Operators of waste bunkers need to put out smouldering heaps from a safe control room. They need a remote controlled fire monitor nozzle that aims water or foam anywhere in the bunker and changes from a solid jet to a wide fog. The air is damp, dusty and corrosive, and the monitor is hosed down. It may stand idle for months, then must work at once.

The operator's own fitters maintain it and the operator pays for every repair, so seals, drives and electronics must be replaceable without scrapping large parts. If power fails, the aim must hold and a person must still be able to move it by hand. A worn water seal must show itself before it harms a drive.

It stands on the plant's stainless riser, 114.3 mm outside with a 3.6 mm wall, which ends in an EN 1092 DN100 PN16 flange (220 mm across, eight 18 mm holes on 180 mm). The top 420 mm of riser is free for the cable entry. The plant supplies 24 V DC, a CAN bus and a stop loop.

| Need | Target or limit |
|---|---|
| Waterway, inlet to nozzle connection | 75 mm |
| Flow at 10 bar | at least 2,000 L/min |
| Working / test pressure | 16 / 24 bar |
| Throw, solid jet | at least 50 m |
| Fog, full angle | at least 100° |
| Pan | at least 150° each way |
| Tilt | at least 75° down, 40° up |
| Aiming speed | at least 10°/s |
| Running power | 420 W at 24 V |
| Protection | IP65 |
| Radius swept by the body, nozzle arm excepted | 400 mm |
| Mass with the 420 mm of riser | 70 kg |
| Fitter's push on the terminal enclosure | 250 N |
| Volume / making cost | 200 a year / €7,500 |

# The design

**Where the jet pushes**

I start with the forces. At 10 bar water leaves at √(2 × 10⁶ / 1,000) = 45 m/s, and 2,400 L/min is 40 kg/s, so the jet pushes back with 1.8 kN. At 16 bar that is 2.9 kN. The same pressure on a 90 mm rotating seal pushes a joint apart with π/4 × 90² × 1.6 = 10.2 kN.

The cheapest layout puts the barrel beside the column. Two 89 mm pipes side by side are at least 89 mm apart, so the jet would twist the pan drive with 2.9 kN × 0.089 m = 258 N m whenever it runs at 16 bar. A split waterway with two arms is balanced, but needs another large swivel and its seals. I choose one return bend that leads the water out and back, so that the jet's line crosses both axes. The bearings take the reaction, and the gears see only friction, weight and small errors of alignment.

The tilt axis lies 302 mm above the flange. Were it over the pan axis, a nozzle aimed 75° down would pass flange level only 302 / tan 75° = 81 mm out, and would strike the 110 mm flange radius. I move the axis 144 mm forward. At the 86° stop the 88 mm nozzle then clears the flange's rim by about 9 mm.

**Castings that carry water**

Base, bend and barrel are sand cast in A356-T6; bend and barrel need cores. Bronze would suit the water, but the bend's pipe and the base's flange alone are about 1,550 cm³, and 6.1 g/cm³ more adds 9.5 kg. That breaks the 70 kg limit. At 200 a year sand patterns also suit the cost aim.

The bend has a 7 mm wall. The jet bends its U with 2.9 kN × 256 mm = 742 N m, or 22 MPa on a section modulus of 34,300 mm³. A curved pipe also ovalises as it bends, and the pressure adds its share; I estimate 70 MPa in all, still to be tested, against a yield of 165 MPa. Castings that carry water are hard anodised before painting.

**Two identical swivels**

Each joint has a stainless 420 spigot in a stainless 420 collar, with two rows of 35 balls of 8 mm. Seal thrust alone is 10.2 kN / 70 = 145 N axially per ball. The jet's offset from the tilt swivel adds a moment of 2.9 kN × 135 mm = 391 N m, so the races are hardened and ground.

A 4 mm O-ring holds the water. Behind it an open drain drips outside, short of the ring that guards the grease. A worn seal therefore shows itself, and its drip builds no pressure against the drive. A torn one can: the gap round the spigot is 57 mm², the drain hole 5 mm². Before release the whole drain must grow, its groove and outlet slot too, or the grease ring be shown to hold 16 bar. Balls enter through radial ports, closed by race plugs under threaded plugs, so the swivel can be taken apart.

**Turning it, holding it, stopping it**

For tilt, 8 kg of nozzle at 0.4 m and 3 kg of water, taken as far out as 0.5 m, need 46 N m. A jet 10 mm off line adds 29 N m. Seals and months of standing still are less certain, so I aim for 200 N m.

A planetary gearmotor is more efficient but needs a brake. Two worm stages, 46:1 and 15:1, give 690:1. The main worm's 4.9° lead locks itself and holds the aim without power, as under 50% efficiency no load drives it back; under the jet's shaking that is to be tested. A 0.9 N m motor gives 0.9 × 690 × 0.45 × 0.72 = 201 N m, and 1,500 rpm becomes 13°/s. At 10 A the peak is about 265 N m, which puts 265 / 0.0577 = 4.6 kN on the main worm, and a stop makes it 8.1 kN, so taper rollers carry it; their static rating is to be checked. From rest the worms pass only 15%, so the current limit rises to 15.5 A for at most 0.3 s, which gives 1.86 × 690 × 0.15 = 193 N m.

The wheels are phosphor bronze, hobbed to wrap worms of tough 42CrMo4. Motor and crank measure 322 mm from their mounting face. In line with the main worm they would reach 418 mm from the pan axis. The second worm stage turns the motor parallel to the joint, and the body stays inside its circle. One drive serves both axes, which halves the patterns and the spares.

The motor has a second shaft end for a handwheel that must be pushed in to engage. A safety coupling slips at 2.1 N m at most, so no more than 2.1 × 690 × 0.324 = 470 N m reaches a stop. Hardened teeth, a lug on the barrel and a dog on the gear case take it, as 6.7 kN at 70.5 mm radius. Hall switches trip 4.8° earlier, and from there the axis creeps.

**Jet to fog**

Moving the baffle would change the pattern, but at 16 bar it is pulled with π/4 × 70² × 1.6 = 6.2 kN. I fix it on a three-spoked spider and slide an outer sleeve with a 600 N actuator. Forward, the sleeve gathers the cone into a jet; 40 mm back, it frees the fog.

The head's mouth is rounded 12 mm, so the opening at the baffle's rim is 4.6 mm, or about 1,100 mm². Without losses that passes 2,950 L/min at 10 bar. With losses I expect 2,240 to 2,420 L/min as a jet. Two crossed vanes take out the bend's swirl. These wetted parts are 316, turned, milled or laser cut.

**Wires across a turning joint**

A slip ring allows endless pan, which nobody asked for, and costs more than cable. Three 7 mm cables stand on edge in a flat spiral on a tray round the riser, under a cast skirt that the body turns through a rigid conduit. Pan never bends them below 60.6 mm radius, or 8.7 diameters.

The cast terminal box hangs on an 8 mm stainless bracket. A 250 N push at its edge makes 41.5 N m, or 90 MPa across the bracket's hole section; twist from a push at a corner makes it about 115 MPa, against 205 MPa at yield. Fuses, terminals and a stop contactor sit inside. One driver board design serves pan, tilt and pattern. Motors, bearings, O-rings, glands and actuator are bought.

**Putting it together, and taking it apart**

Spigots and wheels go on base and barrel; collars and gear cases go on the bend. The halves meet, the balls go in, the ports are shut and the main worms are wound in. The waterway is tested at 24 bar before gearboxes, motors and boards follow, then nozzle and box. On site the skirt slides up the riser, the ribbon is laid and the connector plugged in.

Motor, board and gearbox come off without opening the waterway. A water ring costs more work: the gearbox comes off, then the main worm and all 70 balls must come out. Main wheels have threads for a puller, but must be warmed.

**Check against the brief**

- Waterway: met, 75 mm to the nozzle connection.
- Flow: 2,240 L/min or more expected; to be tested.
- Pressure: to be tested at 24 bar on every unit.
- Throw: about 60 m estimated; to be tested.
- Fog: about 116° estimated; to be tested.
- Pan: met, 175° each way. Tilt: met, 85° down and 45° up; the tilt motor over the barrel limits elevation.
- Speed: met, 13°/s, except for the creep near the stops.
- Power: at rated load motors and actuator take 17 A × 24 V = 408 W, and boards and contactor about 11 W more. That leaves 1 W of the 420 W, which converter losses can use up, so it isn't shown; to be measured. With pan and tilt both at their 10 A limit, the monitor can draw about 22 A, or 528 W. That is over: the boards must share a lower current limit, unless the buyer, still to be asked, allows it.
- IP65: to be tested.
- Corrosive air: to be tested, above all where stainless meets aluminium.
- Swept radius: rigid parts reach 314 mm; the cable loops are to be checked on the first unit.
- Mass: about 62 kg expected; to be weighed.
- Enclosure push: the bracket holds on paper; the whole mounting is to be tested.
- Worn seal: a drip shows outside; for a torn ring, the drain or the proof of the grease ring is still to come.
- Holding the aim without power: to be tested under the jet's shaking.
- Moving by hand: missed, until a latch makes each handwheel safe.
- Cost: not costed. The shared drive and board, sand castings and cable spiral serve it.

**A live crank, and the load on the stops**

Hand cranking gives only half a degree a turn, and power must be off first. If the control room aims while a fitter cranks, the handle can break fingers, so no monitor may be released until each handwheel has a latch that holds it out of its clutch, and that cuts the drives' power from its opening until it is shut again. Still to be worked out are a latch that withstands a fitter's push, a switch on it that bears hosing and whose contact is forced open, and a way into the terminal box for both switches' leads, which belong in series with the stop contactor's coil. The model doesn't have these latches or their power cut-off.

The coupling's setting is meant to spare the castings at the stops. At 700 N m I estimate up to 160 MPa in them, with higher peaks at sharp corners. A coupling of 2.8 N m would let 657 N m through, or 150 MPa, close to their 165 MPa yield. Base and barrel also hold the water, and a crack could burst them, so I allow at most 165 / 1.5 = 110 MPa. With the coupling at 2 N m, give or take 5%, the stops see 160 × 470 / 700 = 107 MPa. That is 3% inside, on estimates without the corner peaks, so it proves nothing yet: before release those peaks must be worked out, and the corners' radii enlarged if need be. The T6 treatment remains essential, and the stops need a proof test. The price is torque from rest: 193 N m instead of about 270 N m. That is 2.5 times what weight and jet ask, but just short of the 200 N m I aim for, and whether it frees a joint after months of standing is to be tested.

design.py (build123d, millimetres) builds the pieces and their assembly, and ends with product, the parts list, where each made piece names the folder of its shop programs. Its other words: bodies: what moves as one, the first standing still; joins: how the copies of a body hold; joints: a tree, each at 0 in the pose drawn; holds_by: the pair that keeps a setting, or hand, or load; stops: copies that meet at the end of a range; couples: gears, screws, belts and cables; cables: drawn only; order: each copy with the way it comes from, and how far; show: about six seconds of the product at work; stands: false if it is held, hung or bolted down; mounted: what a wall, door or bench holds; in_place: wound, tied or threaded where it sits; carries: the load of its use; yearly: how many are made in a year; spec: the ratings, loads, sizes and flows of such a product; turn: leaves its place by turning; drives: what moves each axis; tools: tool points with their payload. Part 1 of 5:

FILE: design.py
"""Remote controlled fire monitor, DN100 inlet, 75 bore: pan, tilt and a jet/fog nozzle."""
import math

from build123d import *


# ---------------------------------------------------------------- general
BORE = 75  # waterway
EDGE, LEAD_IN, DRAFT, FIT = 0.5, 1, 1.5, 0.04  # broken edge, lead-in chamfer, casting draft in degrees, play of a pilot
PITCH = {3: 0.5, 4: 0.7, 5: 0.8, 6: 1, 8: 1.25, 10: 1.5}
CLEARANCE = {3: 3.4, 4: 4.5, 5: 5.5, 6: 6.6, 8: 9, 10: 10.5}
COUNTERBORE = {4: 8, 5: 9.5, 6: 10.5}
CAP_HEAD = {3: (5.5, 2.5), 4: (7, 3), 5: (8.5, 4), 6: (10, 5), 8: (13, 6)}  # ISO 4762: head and key
WASHER_M5 = (5.3, 10, 1)  # ISO 7089
DRILL_POINT = 140
TEMPER = "T6"  # base, return bend, barrel and gear case are solution treated and aged: A356-T6, yield 165 MPa at least

# ---------------------------------------------------------------- axes
JOINT_Z = 420  # flange joint above the foot of the standpipe stub
PAN_PLANE, TILT_PLANE = 152, 103  # the worm wheels' middle planes: above the joint, beside the barrel
TILT_X, TILT_HEIGHT = 144, 302
PAN_CLOCK = 164.5  # the way that the pan worm points
PAN_RANGE, TILT_RANGE, STROKE = (-176, 176), (-86, 46), 40  # from stop to stop
TILT_Z = JOINT_Z + TILT_HEIGHT

# ---------------------------------------------------------------- inlet: EN 1092 DN100 PN16
FLANGE_D, FLANGE_T, FACE_D, FACE_T, FLANGE_PCD, FLANGE_HOLE, FLANGE_BOLTS = 220, 24, 158, 2, 180, 18, 8
FLANGE_BOLT_D, FLANGE_BOLT_L, FLANGE_WASHER_T = 16, 75, 3
PIPE_D, PIPE_WALL, WELD_NECK = 114.3, 3.6, 52
GASKET_T, GASKET_GAP = 2, 1.7  # the flange gasket, free and squeezed
PIPE_L = JOINT_Z - GASKET_GAP - WELD_NECK
COLUMN_D, HUB_D, HUB_TOP, INLET_D, INLET_DEPTH = 89, 124, 42, 100, 22
CONDUIT_D, CONDUIT_WALL, CONDUIT_THREAD = 25, 2.5, 14  # it runs plumb down from the box

# ---------------------------------------------------------------- cable skirt: the feed lies as a flat spiral on a tray, in a drum that the conduit turns
RIBBON_D, RIBBON_CABLES, RIBBON_TURNS, RIBBON_SQUEEZE, RIBBON_BEND = 7, 3, 3, 0.4, 30  # it stands on edge; whole turns at mid travel; the radius of its fixed bends
TRAY_R, TRAY_Z, TRAY_T, TRAY_PLAY = 130, 78, 1.5, 0.3  # the jet, at its lowest, passes 14 outside the tray
SKIRT_Z, SKIRT_WALL, SKIRT_PLAY, SKIRT_NOSE_R, SKIRT_DOME, GLAND_NUT = (80, 109), 3.5, 4, 32, 140, 4
SKIRT_MOUTH, SILL_T, SILL_X = 31, SKIRT_WALL, 122  # the angle at which the ribbon leaves the drum, over a sill that lifts it off the tray's edge
GUARD_T, GUARD_SPAN = 2.8, 4  # the rubber strip that grips it there, on the end of the drum's wall
CLEAT_CLOCK, CLEAT_SPAN, CLEAT_WALL, CLEAT_RISE, CLEAT_RUN, CLEAT_FLANGE_R, CLEAT_FLANGE_T = 0, 42, 3, 26, 40, 86, 6
STUD_R, STUD_ANGLE, STUD_L, STUD_FLANGE = 77, 25, 16, (6.5, 1)  # ISO 13918 PT, M5
LUG_T, LUG_CLOCK, LUG_FACE, SOCKET_R, SOCKET_Z, SOCKET_THREAD, SOCKET_D, PLUG_END = 5, 180, -8, 84, 48, 32, 42, 82  # the plant's connector, under the tray and behind the riser
SOCKET_TAIL, SOCKET_NUT, SHELL_L, SHELL_OUTLET = 24, 7, 54, 46  # its rear thread, and the elbow that shuts it

# ---------------------------------------------------------------- swivel, measured from the wheel's middle plane
SEAT_Z, SEAT_D, SEAT_T, SEAT_TAPER = -22, 117, 15, 9  # where the spigot stands on base and barrel
SPIGOT_PILOT_D, SPIGOT_PILOT_L, SPIGOT_PCD, SWIVEL_SCREWS = 86, 9, 105, 8
SEAT_RING, SEAT_RING_Z = (82, 2.5), SEAT_Z - 4.5
SPIGOT_D, SPIGOT_TOP, SPIGOT_RIM_D, SPIGOT_SINK = 90, 67, 121.4, 6.5
WHEEL_BORE, WHEEL_W, WHEEL_PRESS, WHEEL_HUB_D, WHEEL_FACE = 92, 20, 0.08, 107, 18
WHEEL_KEY = (6, 18, 3.5, 2.8)  # DIN 6885: width, length, depth in shaft and in hub
PULLER_PCD, PULLER_THREAD = 100.5, 10  # four M4 draw the wheel, which is warmed to go on and to come off
DUST_RING, DUST_ROOT, DUST_Z, RING_GROOVE = (117, 2.5), 117.6, -17, 3.3  # the three rings that rub are squeezed 11 to 12%
BALL_D, BALLS, BALL_PCD, ROWS = 8, 35, 90.2, (23, 41)
RACE_R, RACE_OFFSET, RACE_LIP = 4.2, 0.13, 0.3  # gothic arch: a flank's centre lies past the ball's both ways, so the balls bear at 49 degrees
COLLAR_BORE, COLLAR_Z, COLLAR_PCD, COLLAR_SCREWS, COLLAR_STEP = 90.4, (12, 50), 112, 12, (102, 17)  # the screws' heads lie in the step, 4 of steel from the races
BALL_PORT, RACE_PLUG_HEAD, RACE_PLUG_R, PLUG_SLOT_OVER = 9, 10.8, (46, 58, 61.5), 3  # a race plug's tip, seat and top
WATER_RING, GLAND_BORE, GLAND_DEPTH, LIP_ENTRY, SOCKET_BORE, LIP_FOOT_D = (89, 4), 97.1, 7, 2, 91.4, 100
GREASE_RING, GREASE_ROOT, GREASE_Z = (90, 2.5), 94.4, 48.5
DRAIN_D, DRAIN_Z, DRAIN_W, WEEP_D, WEEP_ANGLE, WEEP_SLOT = 93, 52.75, 2.65, 2.5, 180, (4, 3.5)  # what passes the water ring drips out here, short of the grease ring
SWIVEL_THREAD, COLLAR_THREAD = 12, 13.5  # depth of the spigot's and the collar's threads
SEAT_DOWEL, CASE_DOWEL = ((0, 51), 8, 16), ((0, -COLLAR_PCD / 2), 6, 16)  # place, diameter, length
DOWEL_PRESS, DOWEL_DEPTH, DOWEL_FLOAT = 0.01, 8, 0.8  # the pilots centre the flanges; a dowel only clocks them, in a radial slot
ANODISED = 0.04  # what the coat closes the wetted pilot and gland bores by; threads and dowel holes are plugged for it
MAGNET_D, MAGNET_T, MAGNET_SEAT, MAGNET_POCKET, MAGNET_Z = 6, 3, 6.1, 6.2, -30

# ---------------------------------------------------------------- end stops, for 470 N m
# Pan: a hardened tooth under the gear case meets its twin on a shelf of the base. Tilt: a lug on the barrel meets the end of that tooth's foot, and a dog under the worm.
STOP_REACH, STOP_SPAN, STOP_FOOT, STOP_TIP, STOP_OVERLAP, STOP_LEAN = (63, 78), 16, 8.5, 15, 5, 30  # radii, half the foot in degrees, heights, lean of the flanks
STOP_R, STOP_ANGLE = sum(STOP_REACH) / 2, 270 - PAN_CLOCK  # the base's shelf lies between two flange bolts
STOP_PIN_D, STOP_PIN_L, STOP_PIN_PLAY, STOP_SEAT, STOP_THREAD, STOP_SCREW_ANGLE = 12, 12, 0.1, 3, 10.5, 10  # the pin takes the thrust; two M5 hold the foot down
STOP_PAD_R, STOP_PAD_W, STOP_PAD_RISE, SHELF_R, SHELF_NOSE, SHELF_T, SHELF_ROOT, SHELF_STOCK = 80, 46, 14, 78.5, 16, 20, 50, 1.5
TILT_LUG_ROOT, TILT_LUG_BACK, TILT_LUG_Z = 38, -24, (-57, -27)
DOG_HEEL, DOG_W, DOG_TIP = 58, 24, -34  # the base's tooth passes under it

# ---------------------------------------------------------------- gearing
MAIN_MODULE, MAIN_TEETH, MAIN_WORM_D, MAIN_STARTS, MAIN_WORM_L = 2.5, 46, 29, 1, 40
FIRST_MODULE, FIRST_TEETH, FIRST_WORM_D, FIRST_STARTS, FIRST_WORM_L = 1.25, 30, 21.5, 2, 24
PRESSURE_ANGLE, BACKLASH, MAIN_HORN, FIRST_HORN = 20, 0.1, 0.2, 0.35  # in modules: backlash, and what a wheel's rim stands over its throat
GASH_D, ENTRY_ANGLE = {MAIN_MODULE: 63, FIRST_MODULE: 50}, 18.5  # the disc cutters that rough the wheels' gaps and leave their roots; the least pressure angle, which eases the last third of a flank to let the grease in
MAIN_HELIX = math.degrees(math.asin(MAIN_MODULE * MAIN_STARTS / MAIN_WORM_D))  # under 5 degrees: it locks itself
FIRST_HELIX = math.degrees(math.asin(FIRST_MODULE * FIRST_STARTS / FIRST_WORM_D))
MAIN_LEAD = math.pi * MAIN_WORM_D * math.tan(math.radians(MAIN_HELIX))
FIRST_LEAD = math.pi * FIRST_WORM_D * math.tan(math.radians(FIRST_HELIX))
MAIN_WHEEL_D = MAIN_MODULE * MAIN_TEETH / math.cos(math.radians(MAIN_HELIX))
FIRST_WHEEL_D = FIRST_MODULE * FIRST_TEETH / math.cos(math.radians(FIRST_HELIX))
MAIN_CENTRES, FIRST_CENTRES = (MAIN_WHEEL_D + MAIN_WORM_D) / 2, (FIRST_WHEEL_D + FIRST_WORM_D) / 2
MAIN_MESH, FIRST_MESH = (MAIN_MODULE, MAIN_TEETH, MAIN_WORM_D, MAIN_HELIX, MAIN_HORN), (FIRST_MODULE, FIRST_TEETH, FIRST_WORM_D, FIRST_HELIX, FIRST_HORN)
FIRST_AT, FIRST_W, FIRST_HUB_D, FIRST_HUB_L = 136, 12, 22, 10  # the first wheel, along the worm shaft
SHAFT_D, JOURNAL_D, HOUSING_BORE, PILOT_L, TIGHT, LOOSE = 12, 15, 35, 7, 0.01, 0.02  # the last two: a pressed ring's seat (k5, N7) and a sliding seat (g6)
SHIM = (25, 35, 0.5)  # DIN 988 under each end cap, chosen at assembly for 0.02 to 0.05 of end play
TAPER_T, INPUT_BEARING, TAIL_BEARING = 11.75, (15, 35, 11), (10, 26, 8)  # 30202, 6202, 6000
LONG_KEY, SHORT_KEY = (4, 20, 2.5, 1.8), (4, 10, 2.5, 1.8)
CLIP_GROOVE_D, CLIP_GROOVE_W = 11.5, 1.1  # DIN 471, 12 x 1
WORM_NECK_D, WORM_TAIL_D, INPUT_NECK_D, WORM_SEAL = 20, 14.95, 18, (15, 26, 7)

# ---------------------------------------------------------------- gear case
CASE_D, CASE_BORE, CASE_Z, CASE_HOLE = 134, 122, (-26, 55), LIP_FOOT_D + 0.5
WORM_ENDS, WORM_BOSS_D, WORM_WAIST_D, WORM_BOSS_L = (-53, 76), 58, 48, 18
CAP_PCD, CAP_SCREWS, CAP_T, CAP_THREAD, CAP_RECESS_D, CAP_RECESS = 47, 4, 7, 10.5, 29, 5
CAP_RING, CAP_ROOT, CAP_GROOVE = (32, 1.5), 32.6, 2
PAD_R, PORT_R, PAD_W, PORT_PAD_Z, HOOD_PAD_Z = 73, 74, 24, (-26, 52), (-26, 22)
PLUG_D, PLUG_PITCH, PLUG_THREAD, PLUG_HEX, PLUG_HEAD, GREASE_WAY, NIPPLE_THREAD = 12, 1, 11.5, 13, 7, 3, 7.5
RELIEF_Z = 7  # spent grease leaves the wheel's room by a valve
HOOD_ANGLE, HOOD_W, HOOD_TIP, HOOD_Z, HOOD_SCREWS, HOOD_SEAT, HOOD_THREAD = 198, 32, 98, (-35, 22), (-4, 10), 4, 7.5
SWITCH_D, SWITCH_L, SWITCH_R, SWITCH_Y, CRADLE_R, CRADLE_TOP = 6, 15, 61, 10, 63, -27.5
SWITCH_LEAD_D, CHANNEL_MOUTH, CHANNELS = 3, 2.6, ((SWITCH_Y, 86), (-SWITCH_Y, 92))  # a switch's place, and the x on which its lead turns aside
# A drive's first magnet faces north out and trips the limit switch at the range's upper end; its second faces south out and trips the south switch at the lower end.
# Each switch passes the other's magnet unmoved. At the stop its own lies square before it (57 mT); it trips 4.8 degrees earlier, at 18 mT
SWITCH_ANGLE = math.degrees(math.atan2(SWITCH_Y, SWITCH_R))
PAN_MAGNETS = (HOOD_ANGLE - SWITCH_ANGLE + PAN_RANGE[1], HOOD_ANGLE + SWITCH_ANGLE + PAN_RANGE[0])
TILT_MAGNETS = (HOOD_ANGLE - SWITCH_ANGLE + TILT_RANGE[1], HOOD_ANGLE + SWITCH_ANGLE + TILT_RANGE[0])

# ---------------------------------------------------------------- gearbox, measured from the first wheel: x along the worm shaft, z toward the motor
GEARBOX_FOOT, GEARBOX_RIM, GEARBOX_Y, GEARBOX_W, GEARBOX_WALL, GEARBOX_CORNER = WORM_ENDS[1] - FIRST_AT, 48, (-52, 92), 88, 6, 7
DECK_X, DECK_T, SPOT_FACE, CARRIER_SEAT_D, STANDOFF_SEAT_D, POCKET_X, POCKET_Y = 26, 10, 1.5, 74.6, 8, -56, 39
TOWER_D, CHAMBER_D, FOOT_T, FOOT_HOLE, FOOT_PILOT_L, PILOT_RING_BORE = 70, 57, 11, 31, 5, 22
INPUT_BOSS_D, INPUT_FACE = 60, 47
INPUT_BORE, RING_FLOAT = 30, 0.3  # the shoulder behind each input bearing, and what a sliding ring stands off its shoulder
CARRIER_D, CARRIER_PILOT_D, CARRIER_PILOT_L, CARRIER_T, CARRIER_PCD, CARRIER_THREAD = 74, 60, 6, 5, 67, 6
CARRIER_RING, CARRIER_ROOT = (57, 1.5), 57.6
ENCODER_D, ENCODER_H, ENCODER_SPAN, ENCODER_THREAD, MAGNET_SUNK = 30, 7, 38, 6, 1  # its magnet stands clear of the steel shaft, 2 from the reader
LEAD_HOLE, LEAD_HOLE_D, LEAD_BOSS_D = (37, -12), 8, 18  # the motor's leads
POWER_GLAND, SWITCH_GLAND = (-10, 60), (-39, 62)
BUS_GLAND = (22, 66)  # on the motor's side, not the rear wall, to keep its cable out of the pan crank's sweep
LID_INSET, LID_H, LID_WALL, LID_ROUND, LID_SEAT, LID_THREAD = 8, 13, 4.5, 5, 9, 11
DOME_AT, DOME_D, DOME_H, BREATHER_AT, BREATHER_D, BREATHER_THREAD = (-14, 0), 46, 10, (64, 0), 12, 6  # on the lid
FOAM_T, LID_GAP, LID_SPACER = 3, 2, (5.3, 8)  # closed-cell lid gaskets; the screws clamp on spacers that sit in them
GLANDS = {16: (19, 24, 7), 20: (25, 27, 12), 32: (36, 30, 24)}  # thread x 1.5: spanner size, height, cable
GLAND_PITCH, GLAND_THREAD, SWITCH_SEAL = 1.5, 8, ((0, 2.2), (0, -2.2))  # the last: the two holes for the limit switches' leads

# ---------------------------------------------------------------- driver board
BOARD_L, BOARD_W, BOARD_T, BOARD_Y, BOARD_CORNER = 98, 68, 1.6, 7, 6  # two corners are notched for the lid's posts
BOARD_HOLES = [(x, y) for x in (-44, 26) for y in (-24, 24)]
SOCKETS = {"Motor": (10.6, 2, "XT60"), "Supply": (26.3, 2, "XT30"), "Bus": (-3.4, 4, "PH"), "Encoder": (-15.5, 5, "PH"), "Switch": (-27.6, 4, "PH")}  # on the +x edge: place, poles, family
PLUG_PITCHES = {"XT60": 7.2, "XT30": 5, "PH": 2}
PLUG_SIZES = {"XT60": (10, (1.4, 9.6), 0), "XT30": (8, (1.4, 6.6), 0), "PH": (6, (2.4, 6.5), 3)}  # what it stands out of its socket, its heights over the board's underside, how far it enters
STANDOFF_L, STANDOFF_STUD, STANDOFF_THREAD = 15, 6, 7

# ---------------------------------------------------------------- motor, measured from the gearbox's face
PLATE_D, PLATE_RIM, PLATE_PILOT_D, PLATE_T, PLATE_RING, PLATE_ROOT, PLATE_RING_Z = 108, 5, 100, 26, (95, 2.5), 95.8, 21
MOUTH_D, MOUTH_TOP = 102, 15  # the cover's screw holes lie in a wider step, and pass the O-ring untouched
PRY_W, PRY_DEPTH, PRY_TOOL, PRY_ANGLES = 14, 2.5, 6, (90, 270)  # notches to lever the cover off
MOTOR_D, MOTOR_L, MOTOR_FLANGE_D, MOTOR_FLANGE_T, MOTOR_PCD, MOTOR_PILOT_D, MOTOR_PILOT_L, MOTOR_THREAD = 76, 170, 96, 8, 85, 34, 2.5, 9.5
ROTOR_D, ROTOR_Z, COUPLING_D, COUPLING_Z, COUPLING_KEYS, COUPLING_SCREW = 46, (50, 160), 28, (-6, 23), (0.5, 15), 3
COVER_D, COVER_STEP, COVER_TOP, COVER_ROUND, COVER_WALL, COVER_BOSS_D, COVER_BOSS = 115, 112, 208, 18, 5, 36, 211
COVER_FIELD_D, COVER_FIELD_H = 76, 1.5  # the raised round on the cover's end
COVER_SCREW_Z, COVER_SCREWS, COVER_THREAD, COVER_BORED = 10.5, 3, 8.5, 38
SEAL = (12, 22, 7)
HANDWHEEL_D, RIM_D, HANDWHEEL_Z, HANDWHEEL_HUB_D, HANDWHEEL_HUB = 112, 13, 242, 30, (213, 237)
BUSH_D, BUSH_HEAD_D, BUSH_FLANGE_T, BUSH_CAP, CLUTCH_TEETH, CLUTCH_H, CLUTCH_TRAVEL = 20, 24, 3, 4, 6, 3, 4  # the handwheel's clutch
HANDLE_D, HANDLE_L, HANDLE_R = 17, 68, 47

# ---------------------------------------------------------------- return bend, measured from the pan axis at the barrel's height
BEND_D, ELBOW_R, BEND_Y, BEND_FLANGE_D, BEND_FLANGE_T, BEND_TAPER = COLUMN_D, 70, 184, 124, 16, 8
BEND_PAN_FACE, BEND_TILT_FACE = PAN_PLANE + CASE_Z[1] - TILT_HEIGHT, TILT_PLANE + CASE_Z[1]
MOUNT_X, MOUNT_Y, MOUNT_Z, MOUNT_PAD, MOUNT_THREAD = -50, (-26, 28), -60, 22, 14

# ---------------------------------------------------------------- barrel and nozzle, measured from the tilt axis
BARREL_D, BARREL_WALL, BARREL_TAIL, NOSE_START, NOSE_END, NOSE_D = 120, 7, -85, 148, 186, 94
OUTLET_D, OUTLET_PITCH, OUTLET_END, OUTLET_RELIEF = 87.88, 2.309, 208, 5  # G3, ISO 228
CHAMBER_TAPER, INLET_FLARE_D = (112, 152), 98
BOSS_X, TOP_BOSS, DRAIN_BOSS, REAR_BOSS_X, REAR_BOSS = 88, (56, 67), (30, 66), 18, (18, 64)  # a boss: its flat's diameter, its height
NOSE_BOSS_AT, NOSE_BOSS_D = (169, -23, -59), 12
PORT_D, PORT_PITCH, PORT_SPOT_D, PORT_RING = 13.157, 1.337, 19, (14, 18, 1.5)  # G1/4, ISO 228, with a DIN 7603 ring
SADDLE_PAD_X, SADDLE_PAD_W, SADDLE_SCREWS, SADDLE_SEAT, SADDLE_THREAD = (144, 184), 32, [(x, y) for x in (154, 177) for y in (-9, 9)], 6, 11.5
SADDLE_W, SADDLE_T, SADDLE_FRONT, SADDLE_LOW, POST_X, POST_D = 40, 11, 280, 51.5, (166, 268), 12  # the coupler passes under it
NOZZLE_D, COUPLER_D, COUPLER_END, WASHER_T, WASHER_GAP = 88, 100, 220, 3, 2.5
COUPLER_HOOK, HEAD_HOOK, HOOK_DEPTH, HOOK_ANGLES = (215.5, 8), (366, 6), 4, (90, 270)  # holes for pin spanners: place, diameter
HEAD_START, HEAD_THREAD_D, HEAD_PITCH, HEAD_RELIEF, HEAD_BORE, HEAD_END = 322, 82, 1.5, 3.15, 70, 506
HEAD_RING, HEAD_ROOT, HEAD_GLAND_D, HEAD_GLAND_L = (79, 2), 79.6, 82.8, 4.5  # an O-ring in the thread's relief
SPIDER_X, SPIDER_T, SPIDER_D, SPIDER_HUB, SPIDER_SPOKE = 341, 20, 79.6, 22, 7  # the baffle pulls on it with 6.2 kN at 16 bar
GUIDE_X, GUIDE_W, GUIDE_T, SLEEVE_RING, SLEEVE_ROOT, SLEEVE_RING_X, SLEEVE_GROOVE = (379, 427), 6, 1.5, (83, 3), 83.5, 403, 4.15
FOG_ANGLE, NOZZLE_GAP, BAFFLE_D, BAFFLE_X, STEM_D, STEM_THREAD, STEM_END = 65, 4.2, 74, (482, 514), 14, 10, 13  # 2,400 L/min at 10 bar
HEAD_MOUTH_R = 12  # the water follows this radius into the gap, and fills it
VANE_T, VANE_L, VANE_X = 2, 100, 212
SLEEVE_D, SLEEVE_BORE, SLEEVE_X, SLEEVE_GUIDED, BEAD_D, BEAD_W = 98, 88.5, (372, 548), 100, 101, 5
ROD_Z, ROD_D, ROD_END, EYE_T, PIN_X, PIN_D, PIN_FOOT_D, PIN_STUD, PIN_SINK = 84, 14, 543, 8, 530, 8, 16, 11, 2
ACTUATOR_X, ACTUATOR_Z, ACTUATOR_W, ACTUATOR_NOSE = (126, 385), (102, 141), 48, 50
BAND_X, BAND_PROUD, SEAM, NOSE_SEAM, CAP_SEAM_X, BAND_SCREWS = (312, 324), 1.5, 1, (328, 346), 289, [(318, 110), (318, 132)]  # the actuator's gear cover, and its tube's end cap
LID_SEAM_Z, RIDGE_W, RIDGE_H = 128, 4, 2.5  # the seam under the motor housing's lid, and the rib on its nose
TUBE_D, TUBE_X, WIPER_D, WIPER_END, TUBE_RIBS, RIB_PITCH = 40, (277, 446), 36, 470, 11, 12
NUT_D, NUT_X, ACTUATOR_LEAD_X, WIPER_THREAD, WIPER_STUB = 22, (400, 415), 326, 24, 10
NECK_X, NECK_W, NECK_TOP = (288, 320), 16, 112  # the gear passage between motor housing and tube

# ---------------------------------------------------------------- junction box, measured from the middle of its back: y up, z toward the lid
BRACKET_T, BRACKET_MARGIN = 8, 10
BOX_AT = (MOUNT_X - BRACKET_T, -118, JOINT_Z + 275)
BOX_W, BOX_H, BOX_DEPTH, BOX_WALL, BOX_CORNER, BOX_RIM_T, BOX_RIM_H, BOX_LID_H = 146, 176, 108, 5, 7, 10, 216, 16
BOX_LID_SCREWS = [(x, y) for x in (-58, 0, 58) for y in (-98, 98)]
BOX_BOSS_H, BOX_BOSS_D, RAIL_Y, RAIL_L, RAIL_SCREW_X, BOX_BOARD_AT = 16, 14, -30, 124, 55, (-10, 45)
BOX_MOUNTS, BOX_THREAD = [(x, y) for x in (-30, 20) for y in (-36, 4)], 9.5
BOX_GLANDS = [(1, 49, 57, 20), (1, -55, 57, 20), (-1, 16, 72, 20)]  # side, height, depth, thread
FEED_GLAND, FEED_SEAT, FEED_BOSS_D, FEED_SEAL_PCD = (10, 72), 90, 46, 9.6  # on a boss under the box, faced level
RAIL_W, RAIL_H, RAIL_FOOT = 35, 7.5, 27  # EN 60715
TERMINAL, FUSE_HOLDER, CONTACTOR, TERMINALS, FUSES, RAIL_START = (6.2, 50, 38), (8.2, 64, 52), (18, 72, 58), 8, 3, -45  # width, height, depth


# ================================================================ outlines and holes
def contour(corners):
    """A closed outline as (point, middle of the arc that reaches it or None). A corner's third number is a chamfer or, if negative, a radius."""
    out = []
    for before, corner, after in zip(corners[-1:] + corners, corners, corners[1:] + corners[:1]):
        here, size = Vector(corner[:2]), corner[2] if len(corner) > 2 else 0
        if not size:
            out.append((here, None))
            continue
        back, on = (Vector(before[:2]) - here).normalized(), (Vector(after[:2]) - here).normalized()
        half = math.radians(back.get_angle(on)) / 2
        reach = size if size > 0 else -size / math.tan(half)
        middle = None if size > 0 else here + (back + on).normalized() * -size * (1 / math.sin(half) - 1)
        out += [(here + back * reach, None), (here + on * reach, middle)]
    return out


def shape(corners, plane=Plane.XZ):
    """The face inside an outline; on the default plane a corner is (radius, height)."""
    points = contour(corners)
    with BuildSketch(plane) as sketch:
        with BuildLine():
            for (start, _), (end, middle) in zip(points[-1:] + points, points):
                if middle is not None:
                    ThreePointArc(start, middle, end)
                elif (end - start).length > 1e-6:
                    Line(start, end)
        make_face()
    return sketch.sketch


def turn(corners, mode=Mode.ADD, plane=Plane.XY):
    """Revolves an outline about the plane's normal."""
    return revolve(shape(corners, Plane(plane.origin, plane.x_dir, -plane.y_dir)), Axis(plane.origin, plane.z_dir), mode=mode)


def band(inner, outer, low, high, edge=0):
    return [(inner / 2, low, edge * bool(inner)), (outer / 2, low, edge), (outer / 2, high, edge), (inner / 2, high, edge * bool(inner))]


def oblong(left, right, low, high, radius=0):
    return [(left, low, -radius), (right, low, -radius), (right, high, -radius), (left, high, -radius)]


def facing(origin, normal, x=None):
    return Plane(origin=origin, x_dir=x, z_dir=normal)


def polar(radius, angle):
    return radius * math.cos(math.radians(angle)), radius * math.sin(math.radians(angle))


def circle(diameter, count, start=None):
    """Points on a pitch circle; by default they straddle the x axis."""
    return [polar(diameter / 2, (180 / count if start is None else start) + 360 * k / count) for k in range(count)]


def radial(radius, angle, z):
    """The plane that faces outward at that place on a drum."""
    return facing((*polar(radius, angle), z), (*polar(1, angle), 0), (0, 0, 1))


def sink(plane, points, corners):
    """Cuts a round hollow at each point of a plane that faces out of the metal."""
    with BuildPart() as cutter:
        turn(corners)
    add([plane.location * Pos(*point) * cutter.part for point in points], mode=Mode.SUBTRACT)


def hole(plane, points, diameter, depth, above=1):
    sink(plane, points, band(0, diameter, -depth, above))


def tap_drill(size, depth, pitch=None):
    """Diameter and full depth of the hole under a thread."""
    pitch = pitch or PITCH[size]
    return round((size - pitch) * 20) / 20, depth + 2 * pitch


def tapped(plane, points, size, depth):
    core, deep = tap_drill(size, depth)
    point = core / 2 / math.tan(math.radians(DRILL_POINT / 2))
    sink(plane, points, [(0, 1), (size / 2, 1), (size / 2, -depth), (core / 2, -depth), (core / 2, -deep), (0, -deep - point)])


def counterbored(plane, points, size, seat, depth, above=1):
    wide, narrow = COUNTERBORE[size] / 2, CLEARANCE[size] / 2
    sink(plane, points, [(0, above), (wide, above), (wide, -seat), (narrow, -seat), (narrow, -depth - 1), (0, -depth - 1)])


def drafted(corners, low, high, plane=Plane.XY):
    """A block that tapers both ways from the parting plane."""
    for amount in (low, high):
        extrude(shape(corners, plane), abs(amount), dir=plane.z_dir * math.copysign(1, amount), taper=DRAFT)


def hexagon(flats, low, high, chamfers=(False, True)):
    corner, run = flats * 0.58, flats * 0.08 * math.tan(math.radians(30))
    with BuildPart() as nut:
        with BuildSketch(Plane.XY.offset(low)):
            RegularPolygon(flats / 2, 6, major_radius=False)
        extrude(amount=high - low)
        below = [(flats * 0.49, low), (corner, low + run)] if chamfers[0] else [(corner, low)]
        above = [(corner, high - run), (flats * 0.49, high)] if chamfers[1] else [(corner, high)]
        turn([(0, low), *below, *above, (0, high)], Mode.INTERSECT)
    return nut.part


def keyseat(key, shaft, z, angle=0):
    with BuildSketch(radial(shaft / 2 - key[2], angle, z)) as seat:
        SlotOverall(key[1], key[0])
    extrude(seat.sketch, key[0], mode=Mode.SUBTRACT)


def keyway(key, bore, low, high, both=False):
    reach = bore / 2 + key[3]
    extrude(shape(oblong(-reach * both, reach, -key[0] / 2, key[0] / 2), Plane.XY.offset(low - 1)), high - low + 2, dir=(0, 0, 1), mode=Mode.SUBTRACT)


def groove(root, z, width, rim):
    turn(band(root, rim + 2, z - width / 2, z + width / 2), Mode.SUBTRACT)


def dowel_slot(plane, dowel, depth):
    with BuildSketch(plane) as slot:
        with Locations(dowel[0]):
            SlotCenterToCenter(DOWEL_FLOAT, dowel[1] + FIT, rotation=90)
    extrude(slot.sketch, -depth, mode=Mode.SUBTRACT)


def race_point(way, rise, stock=0):
    """Radius of a race at a height over its balls' centres; way is 1 in the collar and -1 in the spigot."""
    return BALL_PCD / 2 + way * (math.sqrt((RACE_R - stock) ** 2 - (abs(rise) + RACE_OFFSET) ** 2) - RACE_OFFSET)


def race_lip(land, stock=0):
    """Half the width of a race where its flank ends, under the broken lip."""
    return math.sqrt((RACE_R - stock) ** 2 - (abs(land - BALL_PCD) / 2 + RACE_LIP + RACE_OFFSET) ** 2) - RACE_OFFSET


def race(way, land, z):
    lip = race_lip(land)
    with BuildSketch(Plane.XZ) as section:
        with Locations((0, z)):
            with BuildLine(mode=Mode.PRIVATE) as arch:
                for side in (-1, 1):
                    ThreePointArc(*[(race_point(way, rise), side * rise) for rise in (0, lip / 2, lip)])
                    Polyline((race_point(way, lip), side * lip), (land / 2 - way * RACE_LIP, side * (lip + 2 * RACE_LIP)), (land / 2 - way * RACE_LIP, 0))
            add(Face(Wire(arch.edges())))
    revolve(section.sketch, Axis.Z, mode=Mode.SUBTRACT)


def wheel_radii(mesh):
    """Pitch radius of a worm wheel, the distance to its worm, the radius of its throat about the worm, and its rim."""
    module, teeth, worm, helix, horn = mesh
    pitch = module * teeth / math.cos(math.radians(helix)) / 2
    return pitch, pitch + worm / 2, worm / 2 - module, pitch + (1 + horn) * module


def hob_section(mesh, z):
    """What gashing and a hob of the worm's own size leave of a right-hand wheel at z beside its middle: the root's radius, and each flank's pressure angle and distance from the tooth's middle."""
    module, teeth, worm, helix, _ = mesh
    pitch, centres, _, rim = wheel_radii(mesh)
    lean, twist = math.tan(math.radians(PRESSURE_ANGLE)), worm / 2 * math.tan(math.radians(helix))
    crest, gash = math.sqrt((worm / 2 + module) ** 2 - z ** 2), GASH_D[module] / 2
    middle = (crest + centres - rim) / 2
    reach, flanks = math.hypot(middle, z), []
    for side in (1, -1):
        slope = lean * middle / reach - side * twist * z / reach ** 2
        half = math.pi * pitch / teeth / 2 + (reach - worm / 2) * lean + side * twist * math.atan2(z, middle) + slope * (worm / 2 - middle)
        eased = max(slope, math.tan(math.radians(ENTRY_ANGLE)))
        flanks.append((math.atan(eased), half + (eased - slope) * (worm / 2 - crest)))
    return pitch - 1.25 * module + gash - math.sqrt(gash ** 2 - z ** 2), flanks


def flank_angle(pitch, flank, radius):
    """Degrees from a tooth's middle to its involute flank."""
    involute = lambda angle: math.tan(angle) - angle
    angle, half = flank
    return math.degrees(half / pitch + involute(angle) - involute(math.acos(min(pitch * math.cos(angle) / radius, 1))))


def throated_teeth(mesh, width):
    """Cuts the throat and the gaps, whose flanks wrap the worm and touch it along a line; one tooth points along x."""
    teeth, (pitch, centres, throat, rim) = mesh[1], wheel_radii(mesh)
    Torus(centres, throat, mode=Mode.SUBTRACT)
    with BuildPart() as gap:
        for z in [(width / 2 + 0.1) * k / 3 for k in range(-3, 4)]:
            root, (ahead, behind) = hob_section(mesh, z)
            radii = [root + (rim + 0.2 - root) * k / 3 for k in range(4)]
            near, far = [polar(r, flank_angle(pitch, ahead, r)) for r in radii], [polar(r, 360 / teeth - flank_angle(pitch, behind, r)) for r in radii]
            with BuildSketch(Plane.XY.offset(z)):
                with BuildLine():
                    Spline(*near)
                    Line(near[-1], far[-1])
                    Spline(*far[::-1])
                    Line(far[0], near[0])
                make_face()
        loft()
    add([Rot(0, 0, 360 * k / teeth) * gap.part for k in range(teeth)], mode=Mode.SUBTRACT)


def worm_groove(module, diameter, lead, starts):
    """Root radius and root width of a worm's groove."""
    return diameter / 2 - 1.25 * module, lead / starts / 2 + BACKLASH * module - 2.5 * module * math.tan(math.radians(PRESSURE_ANGLE))


def worm_thread(module, diameter, lead, starts, length, offset):
    """Cuts a right-hand worm; one groove passes the x axis at z = offset."""
    root, width = worm_groove(module, diameter, lead, starts)
    depth = 2.4 * module
    mouth = width / 2 + depth * math.tan(math.radians(PRESSURE_ANGLE))
    with BuildPart() as one_turn:
        with BuildLine() as path:
            Helix(lead, lead, diameter / 2)
        sweep(shape([(root, -width / 2), (root + depth, -mouth), (root + depth, mouth), (root, width / 2)]), path.line, is_frenet=True)
    turns = math.ceil(length / 2 / lead) + 1
    for start in range(starts):
        for k in range(-turns, turns):
            add(Rot(0, 0, 360 * start / starts + 90) * Pos(0, 0, offset + (k + 0.25) * lead) * one_turn.part, mode=Mode.SUBTRACT)


# ================================================================ standpipe and base
def make_standpipe():  # a stub of the plant's riser, which runs on downward
    with BuildPart() as pipe:
        turn(band(PIPE_D - 2 * PIPE_WALL, PIPE_D, 0, PIPE_L))
    return pipe.part


def make_standpipe_flange():
    inner = PIPE_D / 2 - PIPE_WALL
    with BuildPart() as flange:
        turn([(inner, 0), (FACE_D / 2, 0), (FACE_D / 2, -FACE_T), (FLANGE_D / 2, -FACE_T, LEAD_IN), (FLANGE_D / 2, -FLANGE_T, LEAD_IN),
              (65.5, -FLANGE_T, -6), (PIPE_D / 2, 12 - WELD_NECK), (PIPE_D / 2, -WELD_NECK), (inner, -WELD_NECK)])
        hole(Plane.XY, circle(FLANGE_PCD, FLANGE_BOLTS), FLANGE_HOLE, FLANGE_T + 1)
    return flange.part


def make_flange_gasket():
    with BuildPart() as gasket:
        turn(band(PIPE_D - 2 * PIPE_WALL, FLANGE_PCD - FLANGE_BOLT_D - 0.4, 0, GASKET_T))
    return gasket.part


LUG_ROOT, LUG_HALF = math.sqrt((PIPE_D / 2) ** 2 - LUG_FACE ** 2), TRAY_Z - TRAY_T - SOCKET_Z
LUG_OUTLINE = [(LUG_ROOT, -LUG_HALF), (SOCKET_R + LUG_HALF, -LUG_HALF), (SOCKET_R + LUG_HALF, LUG_HALF, -12), (LUG_ROOT, LUG_HALF)]


def make_socket_lug():  # stands out from the riser and props the tray
    with BuildPart() as lug:
        extrude(shape(LUG_OUTLINE, Plane.XY), LUG_T, dir=(0, 0, 1))
        hole(Plane.XY.offset(LUG_T), [(SOCKET_R, 0)], SOCKET_THREAD + 0.5, LUG_T + 1)
    return lug.part


RIBBON_H, CLEAT_R = RIBBON_CABLES * RIBBON_D, PIPE_D / 2 + RIBBON_D + CLEAT_WALL
STUDS = [polar(STUD_R, way * STUD_ANGLE) for way in (-1, 1)]


def sector(inner, outer, half):
    """A part of a ring, to both sides of the x axis."""
    with BuildSketch() as part:
        Circle(outer)
        Circle(inner, mode=Mode.SUBTRACT)
        Polygon((0, 0), polar(2 * outer, -half), polar(2 * outer, half), align=None, mode=Mode.INTERSECT)
    return part.sketch


def make_cable_tray():
    with BuildPart() as tray:
        with BuildSketch():
            Circle(TRAY_R)
            Circle((PIPE_D + TRAY_PLAY) / 2, mode=Mode.SUBTRACT)
            add(sector(PIPE_D / 4, CLEAT_R + TRAY_PLAY, CLEAT_SPAN + TRAY_PLAY), mode=Mode.SUBTRACT)
        extrude(amount=TRAY_T)
    return tray.part


def make_ribbon_cleat():
    """Holds the spiral's inner end on the riser: the ribbon is pressed into a tight S-shaped channel, which leads it down through the tray"""
    under, low, run, width = TRAY_Z - TRAY_T, TRAY_Z - CLEAT_RISE, CLEAT_RUN / 2, RIBBON_H - RIBBON_SQUEEZE
    shift = width * math.tan(math.atan2(CLEAT_RISE, CLEAT_RUN) / 2)
    with BuildPart() as channel:
        extrude(shape([(-CLEAT_R, low), (shift / 2 - run, low, -RIBBON_BEND - width), (shift / 2 + run, TRAY_Z, -RIBBON_BEND), (CLEAT_R, TRAY_Z), (CLEAT_R, TRAY_Z + width),
                       (run - shift / 2, TRAY_Z + width, -RIBBON_BEND - width), (-run - shift / 2, low + width, -RIBBON_BEND), (-CLEAT_R, low + width)], Plane.YZ), CLEAT_R, dir=(1, 0, 0))
        turn(band(0, PIPE_D + 2 * RIBBON_D, 0, SKIRT_Z[1]), Mode.INTERSECT)
    with BuildPart() as cleat:
        with BuildSketch(Plane.XY.offset(low - CLEAT_WALL)) as shoe:
            add(sector(PIPE_D / 2 + TRAY_PLAY, CLEAT_R, CLEAT_SPAN))
            fillet(shoe.vertices().sort_by(Axis.Y)[0], RIBBON_D)
            fillet(shoe.vertices().sort_by(Axis.Y)[-1], CLEAT_WALL - 1)
        extrude(amount=CLEAT_RISE + width + 2 * CLEAT_WALL)
        with BuildSketch(Plane.XY.offset(under)):
            add(sector(CLEAT_R - CLEAT_WALL, CLEAT_FLANGE_R, STUD_ANGLE + 8))
        extrude(amount=-CLEAT_FLANGE_T)
        add(channel.part, mode=Mode.SUBTRACT)
        hole(Plane.XY.offset(under), STUDS, CLEARANCE[5], CLEAT_FLANGE_T + 1)
        hole(Plane.XY.offset(under), STUDS, STUD_FLANGE[0] + 1, STUD_FLANGE[1] + EDGE)
    return cleat.part


FEED_AT = (BOX_AT[0] - FEED_GLAND[1], BOX_AT[1] - FEED_GLAND[0])
FEED_R, FEED_CLOCK = math.hypot(*FEED_AT), math.degrees(math.atan2(FEED_AT[1], FEED_AT[0])) % 360
SKIRT_TANGENT = math.degrees(math.acos((TRAY_R - SKIRT_NOSE_R) / FEED_R))
CONDUIT_FOOT = SKIRT_DOME + GLANDS[32][1] - CONDUIT_THREAD
CONDUIT_L = BOX_AT[2] - FEED_SEAT - GLANDS[32][1] + CONDUIT_THREAD - CONDUIT_FOOT
SKIRT_FOOT, SKIRT_NECK = Plane.XY.offset(SKIRT_Z[0]), facing((FEED_R, 0, 0), (0, 0, 1))


def teardrop(inset):
    with BuildSketch(SKIRT_FOOT) as plan:
        Circle(TRAY_R - inset)
        apex = (TRAY_R - inset) / math.cos(math.radians(SKIRT_TANGENT))
        add(shape([(0, 0), polar(TRAY_R - inset, -SKIRT_TANGENT), (apex, 0, inset - SKIRT_NOSE_R), polar(TRAY_R - inset, SKIRT_TANGENT)], Plane.XY))
    return plan.sketch


def skirt_shell(wall):
    """Drum, nose and dome, or with a wall their inside."""
    high, top, radius = SKIRT_Z[1] - wall, SKIRT_DOME - wall, SKIRT_NOSE_R - wall - 1.5
    with BuildPart() as shell:
        extrude(teardrop(wall), high - SKIRT_Z[0], dir=(0, 0, 1), taper=DRAFT)
        fillet(shell.edges().group_by(Axis.Z)[-1], SKIRT_WALL + 1 - wall)
        turn([(0, high - 2 * SKIRT_WALL), (radius, high - 2 * SKIRT_WALL), (radius - 1, top, wall - SKIRT_WALL - 1), (0, top)], plane=SKIRT_NECK)
    return shell.part


def skirt_room():
    with BuildPart() as room:
        add(skirt_shell(SKIRT_WALL))
        with BuildSketch(SKIRT_FOOT):  # the drum's wall runs on across the nose
            add(sector(TRAY_R - SKIRT_WALL, TRAY_R, SKIRT_MOUTH))
            with Locations(*[polar(TRAY_R - SKIRT_WALL / 2, way * SKIRT_MOUTH) for way in (-1, 1)]):
                Circle(SKIRT_WALL / 2)
        extrude(amount=SKIRT_Z[1] - SKIRT_Z[0], mode=Mode.SUBTRACT)
        with BuildSketch(SKIRT_FOOT):
            Rectangle(SILL_X, 2 * TRAY_R, align=(Align.MIN, Align.CENTER))
            Circle(TRAY_R - SKIRT_WALL + EDGE, mode=Mode.SUBTRACT)
        extrude(amount=SILL_T, mode=Mode.SUBTRACT)
        turn(band(0, PIPE_D + 2 * SKIRT_PLAY, *SKIRT_Z))
    return room.part


def make_skirt():
    """The drum over the spiral; x points to the conduit. The ribbon leaves along the nose's flank and rises into the dome. The skirt is captive on the riser, and slides up it for service"""
    with BuildPart() as skirt:
        add(skirt_shell(0))
        add(skirt_room(), mode=Mode.SUBTRACT)
        hole(SKIRT_NECK.offset(SKIRT_DOME), [(0, 0)], SOCKET_THREAD + 0.5, SKIRT_WALL + 1)
    return skirt.part


def make_conduit():
    with BuildPart() as conduit:
        turn(band(CONDUIT_D - 2 * CONDUIT_WALL, CONDUIT_D, 0, CONDUIT_L))
    return conduit.part


BASE_H = PAN_PLANE + SEAT_Z
SEAT_DEPTH = SPIGOT_PILOT_L + EDGE
SEAT_BORE = SPIGOT_PILOT_D + ANODISED
SEAT_RECESS = [(0, 0), (SEAT_BORE / 2 + LEAD_IN, 0), (SEAT_BORE / 2, -LEAD_IN), (SEAT_BORE / 2, -SEAT_DEPTH), (0, -SEAT_DEPTH)]
BASE_NECK = [(HUB_D / 2, FLANGE_T, -6), (COLUMN_D / 2, HUB_TOP, -14), (COLUMN_D / 2, BASE_H - SEAT_T - SEAT_TAPER, -6)]
BASE_OUTLINE = [(INLET_D / 2, 0), (FACE_D / 2, 0), (FACE_D / 2, FACE_T), (FLANGE_D / 2, FACE_T, LEAD_IN), (FLANGE_D / 2, FLANGE_T, -3), *BASE_NECK,
                (SEAT_D / 2, BASE_H - SEAT_T), (SEAT_D / 2, BASE_H, LEAD_IN), (BORE / 2, BASE_H), (BORE / 2, INLET_DEPTH)]


def spigot_seat(plane):
    """The seat of a spigot: pilot bore, dowel hole and eight threads."""
    sink(plane, [(0, 0)], SEAT_RECESS)
    hole(plane, SEAT_DOWEL[:1], SEAT_DOWEL[1] - DOWEL_PRESS, DOWEL_DEPTH + EDGE)
    tapped(plane, circle(SPIGOT_PCD, SWIVEL_SCREWS), 6, SWIVEL_THREAD)


STOP_SCREWS = [polar(STOP_R, way * STOP_SCREW_ANGLE) for way in (-1, 1)]
CASE_STOP = facing((0, 0, CASE_Z[0]), (0, 0, -1), (*polar(1, STOP_ANGLE), 0))
BASE_STOP = facing((0, 0, PAN_PLANE + CASE_Z[0] - 2 * STOP_TIP + STOP_OVERLAP), (0, 0, 1), (*polar(1, STOP_ANGLE + 180), 0))
STOP_END = facing((*polar(STOP_R, -STOP_SPAN), 0), (*polar(1, -90 - STOP_ANGLE - TILT_RANGE[0] - DRAFT), 0))  # it lies flat on the barrel's drafted lug
STOP_FLANK = Plane(Rot(0, 0, (180 - PAN_RANGE[1]) / 2) * facing((STOP_R, 0, STOP_TIP - STOP_OVERLAP / 2), (0, *polar(1, STOP_LEAN)), (1, 0, 0)).location)


def stop_plan():
    with BuildSketch() as plan:
        Circle(STOP_REACH[1])
        Circle(STOP_REACH[0], mode=Mode.SUBTRACT)
        (x, y, _), (run, rise, _) = STOP_END.origin, STOP_END.z_dir.cross(Vector(0, 0, -STOP_TIP))
        add(shape([(x - run, y - rise), (x + run, y + rise), (x + run, -y - rise), (x - run, rise - y)], Plane.XY), mode=Mode.INTERSECT)
    return plan.sketch


def make_stop_tooth():
    """Drawn about the joint's axis; its flanks are radial, so that two teeth meet over their whole width"""
    with BuildPart() as tooth:
        extrude(stop_plan(), STOP_TIP)
        split(bisect_by=STOP_FLANK, keep=Keep.BOTTOM)
        mirror(about=Plane.XZ, mode=Mode.INTERSECT)
        extrude(stop_plan(), STOP_FOOT)
        pin = (STOP_PIN_D - STOP_PIN_PLAY) / 2
        turn([(0, -STOP_PIN_L), (pin, -STOP_PIN_L, LEAD_IN), (pin, 0), (0, 0)], plane=facing((STOP_R, 0, 0), (0, 0, 1)))
        counterbored(Plane.XY.offset(STOP_SEAT), STOP_SCREWS, 5, 0, STOP_SEAT, above=STOP_FOOT)
    return tooth.part


def stop_seat(plane):
    hole(plane, [(STOP_R, 0)], STOP_PIN_D, STOP_PIN_L + LEAD_IN)
    tapped(plane, STOP_SCREWS, 5, STOP_THREAD)


def stop_shelf():
    """A corbel as cast, with a nose round the pin and a web up to the seat's rim; it draws from the mould along -y."""
    top, root, tip = BASE_STOP.origin.Z, Plane.XZ.offset(COLUMN_D / 8), STOP_R + SHELF_NOSE
    left, right = (polar(SHELF_R, STOP_ANGLE + 180 + way * (STOP_SPAN + DRAFT))[0] for way in (-1, 1))
    with BuildPart() as shelf:
        extrude(shape(oblong(left, right, top - SHELF_ROOT, BASE_H - SEAT_T + 2, 3), root), tip, dir=root.z_dir, taper=DRAFT)
        turn([(BORE / 2 + 2, top - SHELF_ROOT), (tip + 1, top - SHELF_T), (tip + 1, top + SHELF_STOCK), (SEAT_D / 2, top + SHELF_STOCK + LEAD_IN), (SEAT_D / 2, BASE_H), (BORE / 2 + 2, BASE_H)], Mode.INTERSECT)
        with BuildSketch(BASE_STOP):
            Circle(SHELF_R)
            with Locations((STOP_R, 0)):
                Circle(SHELF_NOSE)
        extrude(amount=SHELF_ROOT, both=True, mode=Mode.INTERSECT)
    return shelf.part


def make_base():
    """Its x axis lies along the pan worm; the flange's holes straddle the barrel."""
    with BuildPart() as base:
        turn(BASE_OUTLINE)
        add(stop_shelf())
        turn(band(CASE_BORE, FLANGE_D, 0, STOP_FOOT), Mode.SUBTRACT, BASE_STOP)
        stop_seat(BASE_STOP)
        spigot_seat(Plane.XY.offset(BASE_H))
        hole(Plane.XY.offset(FLANGE_T), circle(FLANGE_PCD, FLANGE_BOLTS, 180 / FLANGE_BOLTS - PAN_CLOCK), FLANGE_HOLE, FLANGE_T)
        for angle in PAN_MAGNETS:
            hole(radial(SEAT_D / 2, angle, PAN_PLANE + MAGNET_Z), [(0, 0)], MAGNET_POCKET, MAGNET_T + EDGE)
    return base.part


# ================================================================ swivel
def spigot_outline(stock=0):
    pilot, seat, stem = (SPIGOT_PILOT_D - FIT) / 2, (WHEEL_BORE + WHEEL_PRESS) / 2, SPIGOT_D / 2 + stock
    return [(BORE / 2, SEAT_Z - SPIGOT_PILOT_L, EDGE), (pilot, SEAT_Z - SPIGOT_PILOT_L, LEAD_IN), (pilot, SEAT_Z), (SPIGOT_RIM_D / 2, SEAT_Z, EDGE),
            (SPIGOT_RIM_D / 2, -WHEEL_W / 2, 3.5), (seat, -WHEEL_W / 2), (seat, WHEEL_W / 2), (stem, COLLAR_Z[0] - 2 * stock), (stem, SPIGOT_TOP - 2.5 * (LEAD_IN + stock)),
            (SPIGOT_D / 2 - LEAD_IN, SPIGOT_TOP), (BORE / 2, SPIGOT_TOP, EDGE)]

def make_spigot():  # its races and the rings' land are hardened; land and waterway are hard-chromed
    with BuildPart() as spigot:
        turn(spigot_outline())
        for z in ROWS:
            race(-1, SPIGOT_D, z)
        groove(DUST_ROOT, DUST_Z, RING_GROOVE, SPIGOT_RIM_D)
        groove(SEAT_RING[0], SEAT_RING_Z, RING_GROOVE, SPIGOT_PILOT_D)
        counterbored(Plane.XY.offset(-WHEEL_W / 2), circle(SPIGOT_PCD, SWIVEL_SCREWS), 6, SPIGOT_SINK, -WHEEL_W / 2 - SEAT_Z)
        dowel_slot(Plane.XY.offset(SEAT_Z + DOWEL_DEPTH + EDGE), SEAT_DOWEL, DOWEL_DEPTH + 1)
        for angle in (0, 180):
            keyseat(WHEEL_KEY, WHEEL_BORE, 0, angle)
    return spigot.part


MAIN_WHEEL_SIDE = [(WHEEL_BORE / 2, WHEEL_W / 2, 0.8), (WHEEL_HUB_D / 2, WHEEL_W / 2), (WHEEL_HUB_D / 2 + LEAD_IN, WHEEL_FACE / 2), (wheel_radii(MAIN_MESH)[3], WHEEL_FACE / 2, EDGE)]
MAIN_WHEEL_OUTLINE = [(r, -z, *edge) for r, z, *edge in MAIN_WHEEL_SIDE] + MAIN_WHEEL_SIDE[::-1]
PULLER_HOLES = circle(PULLER_PCD, 4)


def make_main_wheel():
    with BuildPart() as wheel:
        turn(MAIN_WHEEL_OUTLINE)
        throated_teeth(MAIN_MESH, WHEEL_FACE)
        keyway(WHEEL_KEY, WHEEL_BORE, -WHEEL_W / 2, WHEEL_W / 2, both=True)
        tapped(Plane.XY.offset(WHEEL_W / 2), PULLER_HOLES, 4, PULLER_THREAD)
    return wheel.part


LIP_TOP = CASE_Z[1] + LIP_ENTRY
COLLAR_HOLES = circle(COLLAR_PCD, COLLAR_SCREWS)
COLLAR_SLOT_DEPTH = CASE_DOWEL[2] - DOWEL_DEPTH + 2 * EDGE - (CASE_Z[1] - COLLAR_Z[1])
PLUG_SLOT = (ROWS[1] - ROWS[0] + 2 * PLUG_SLOT_OVER + BALL_PORT + LOOSE, BALL_PORT + LOOSE)


def collar_outline(stock=0):
    bore, rim, lip, shoulder = COLLAR_BORE / 2 - stock, (CASE_BORE - FIT) / 2 + stock, (GLAND_BORE - FIT) / 2 + stock, CASE_Z[1] - 0.3
    return [(bore, COLLAR_Z[0], LEAD_IN + stock), (COLLAR_STEP[0] / 2, COLLAR_Z[0], EDGE), (COLLAR_STEP[0] / 2, COLLAR_STEP[1], -EDGE), (rim, COLLAR_STEP[1], EDGE + stock),
            (rim, COLLAR_Z[1], LEAD_IN + stock), (LIP_FOOT_D / 2, COLLAR_Z[1]), (LIP_FOOT_D / 2, shoulder), (lip, shoulder), (lip, LIP_TOP, EDGE + stock), (bore, LIP_TOP)]


def make_race_collar():
    with BuildPart() as collar:
        turn(collar_outline())
        for z in ROWS:
            race(1, COLLAR_BORE, z)
        for root, z, width in ((GREASE_ROOT, GREASE_Z, RING_GROOVE), (DRAIN_D, DRAIN_Z, DRAIN_W)):
            turn(band(SPIGOT_D, root, z - width / 2, z + width / 2), Mode.SUBTRACT)
        hole(radial(LIP_FOOT_D / 2, WEEP_ANGLE, DRAIN_Z), [(0, 0)], WEEP_D, (LIP_FOOT_D - SPIGOT_D) / 2)
        hole(Plane.XY.offset(COLLAR_Z[1]), COLLAR_HOLES, CLEARANCE[5], COLLAR_Z[1] - COLLAR_STEP[1] + 1)
        dowel_slot(Plane.XY.offset(COLLAR_Z[1]), CASE_DOWEL, COLLAR_SLOT_DEPTH)
        hole(radial(CASE_BORE / 2, 90, 0), [(z, 0) for z in ROWS], BALL_PORT, (CASE_BORE - COLLAR_BORE) / 2 + 2)
        with BuildSketch(radial(RACE_PLUG_R[1], 90, sum(ROWS) / 2)) as slot:
            SlotOverall(*PLUG_SLOT)
        extrude(slot.sketch, BALL_PORT, mode=Mode.SUBTRACT)
    return collar.part


PORT_AXIS = radial(0, 90, 0)
RACE_PLUG_D, RACE_PLUG_THREAD, RACE_PLUG_WAY = BALL_PORT - LOOSE, 5, 1.5
RACE_PLUG_OUTLINE = [(0, RACE_PLUG_R[0]), (RACE_PLUG_D / 2, RACE_PLUG_R[0], 0.2), (RACE_PLUG_D / 2, RACE_PLUG_R[1]), (RACE_PLUG_HEAD / 2, RACE_PLUG_R[1]), (RACE_PLUG_HEAD / 2, RACE_PLUG_R[2], 0.3),
                     (0, RACE_PLUG_R[2])]


def make_race_plug():
    """Makes the race whole across a ball port. Its head's flats lie in the collar's slot, and an M3 screw draws it out"""
    with BuildPart() as plug:
        turn(RACE_PLUG_OUTLINE, plane=PORT_AXIS)
        Box(RACE_PLUG_D, CASE_D, CASE_D, mode=Mode.INTERSECT)
        race(1, COLLAR_BORE, 0)
        tapped(PORT_AXIS.offset(RACE_PLUG_R[2]), [(0, 0)], 3, RACE_PLUG_THREAD)
        hole(PORT_AXIS.offset(RACE_PLUG_R[2]), [(0, 0)], RACE_PLUG_WAY, RACE_PLUG_R[2] - RACE_PLUG_R[0])
    return plug.part


PLUG_SEAT = PORT_R + EDGE
PLUG_L, PLUG_NOSE_D, PLUG_RELIEF = PLUG_SEAT - RACE_PLUG_R[2], BALL_PORT - 1, 2
PLUG_SHANK = [(0, -PLUG_L), (PLUG_NOSE_D / 2, -PLUG_L, EDGE), (PLUG_NOSE_D / 2, -PLUG_THREAD), (PLUG_D / 2, LEAD_IN - PLUG_THREAD), (PLUG_D / 2, 0), (0, 0)]


def make_ball_plug():
    """Shuts a ball port, presses its race plug home and carries the grease nipple."""
    with BuildPart() as plug:
        turn(PLUG_SHANK)
        groove(PLUG_D - 1.5 * PLUG_PITCH, -PLUG_RELIEF / 2, PLUG_RELIEF, PLUG_D)
        add(hexagon(PLUG_HEX, 0, PLUG_HEAD))
        tapped(Plane.XY.offset(PLUG_HEAD), [(0, 0)], 6, NIPPLE_THREAD)
        hole(Plane.XY, [(0, 0)], GREASE_WAY, PLUG_L + 1)
    return plug.part


WORM_AXIS = facing((0, -MAIN_CENTRES, 0), (1, 0, 0), (0, 1, 0))
WORM_FACES = [facing((WORM_ENDS[0], -MAIN_CENTRES, 0), (-1, 0, 0), (0, 1, 0)), WORM_AXIS.offset(WORM_ENDS[1])]
CASE_ROOM = [(0, CASE_Z[0] - 1), (CASE_BORE / 2 + 0.8, CASE_Z[0] - 1), (CASE_BORE / 2 + 0.8, CASE_Z[0]), (CASE_BORE / 2, CASE_Z[0] + 2), (CASE_BORE / 2, COLLAR_Z[1]),
             (CASE_HOLE / 2, COLLAR_Z[1]), (CASE_HOLE / 2, CASE_Z[1] + 1), (0, CASE_Z[1] + 1)]


def rise_flank(turned=0):
    """The back of the barrel's lug, facing out, with the barrel turned by an angle; it has draft for both moulds."""
    lean = math.tan(math.radians(DRAFT))
    return Plane(Rot(0, 0, turned) * facing((STOP_R, TILT_LUG_BACK, DOG_TIP), (lean, -1, lean)).location)


def stop_dog():
    with BuildPart() as dog:
        extrude(shape(oblong(DOG_HEEL, STOP_PAD_R, TILT_LUG_BACK - DOG_W, TILT_LUG_BACK + 3), Plane.XY.rotated((0, 0, -TILT_RANGE[1]))), -DOG_TIP, dir=(0, 0, -1), taper=DRAFT)
        split(bisect_by=rise_flank(-TILT_RANGE[1]), keep=Keep.TOP)
    return dog.part


def stop_pad():
    low, root = CASE_Z[0], CASE_BORE / 2 - 2
    with BuildPart() as pad:
        drafted(oblong(0, CASE_D, -STOP_PAD_W / 2, STOP_PAD_W / 2), low, STOP_PAD_RISE, Plane.XY.rotated((0, 0, STOP_ANGLE)))
        turn([(root, low), (STOP_PAD_R, low), (STOP_PAD_R - low * math.tan(math.radians(DRAFT)), 0), (root, STOP_PAD_RISE)], Mode.INTERSECT)
    return pad.part
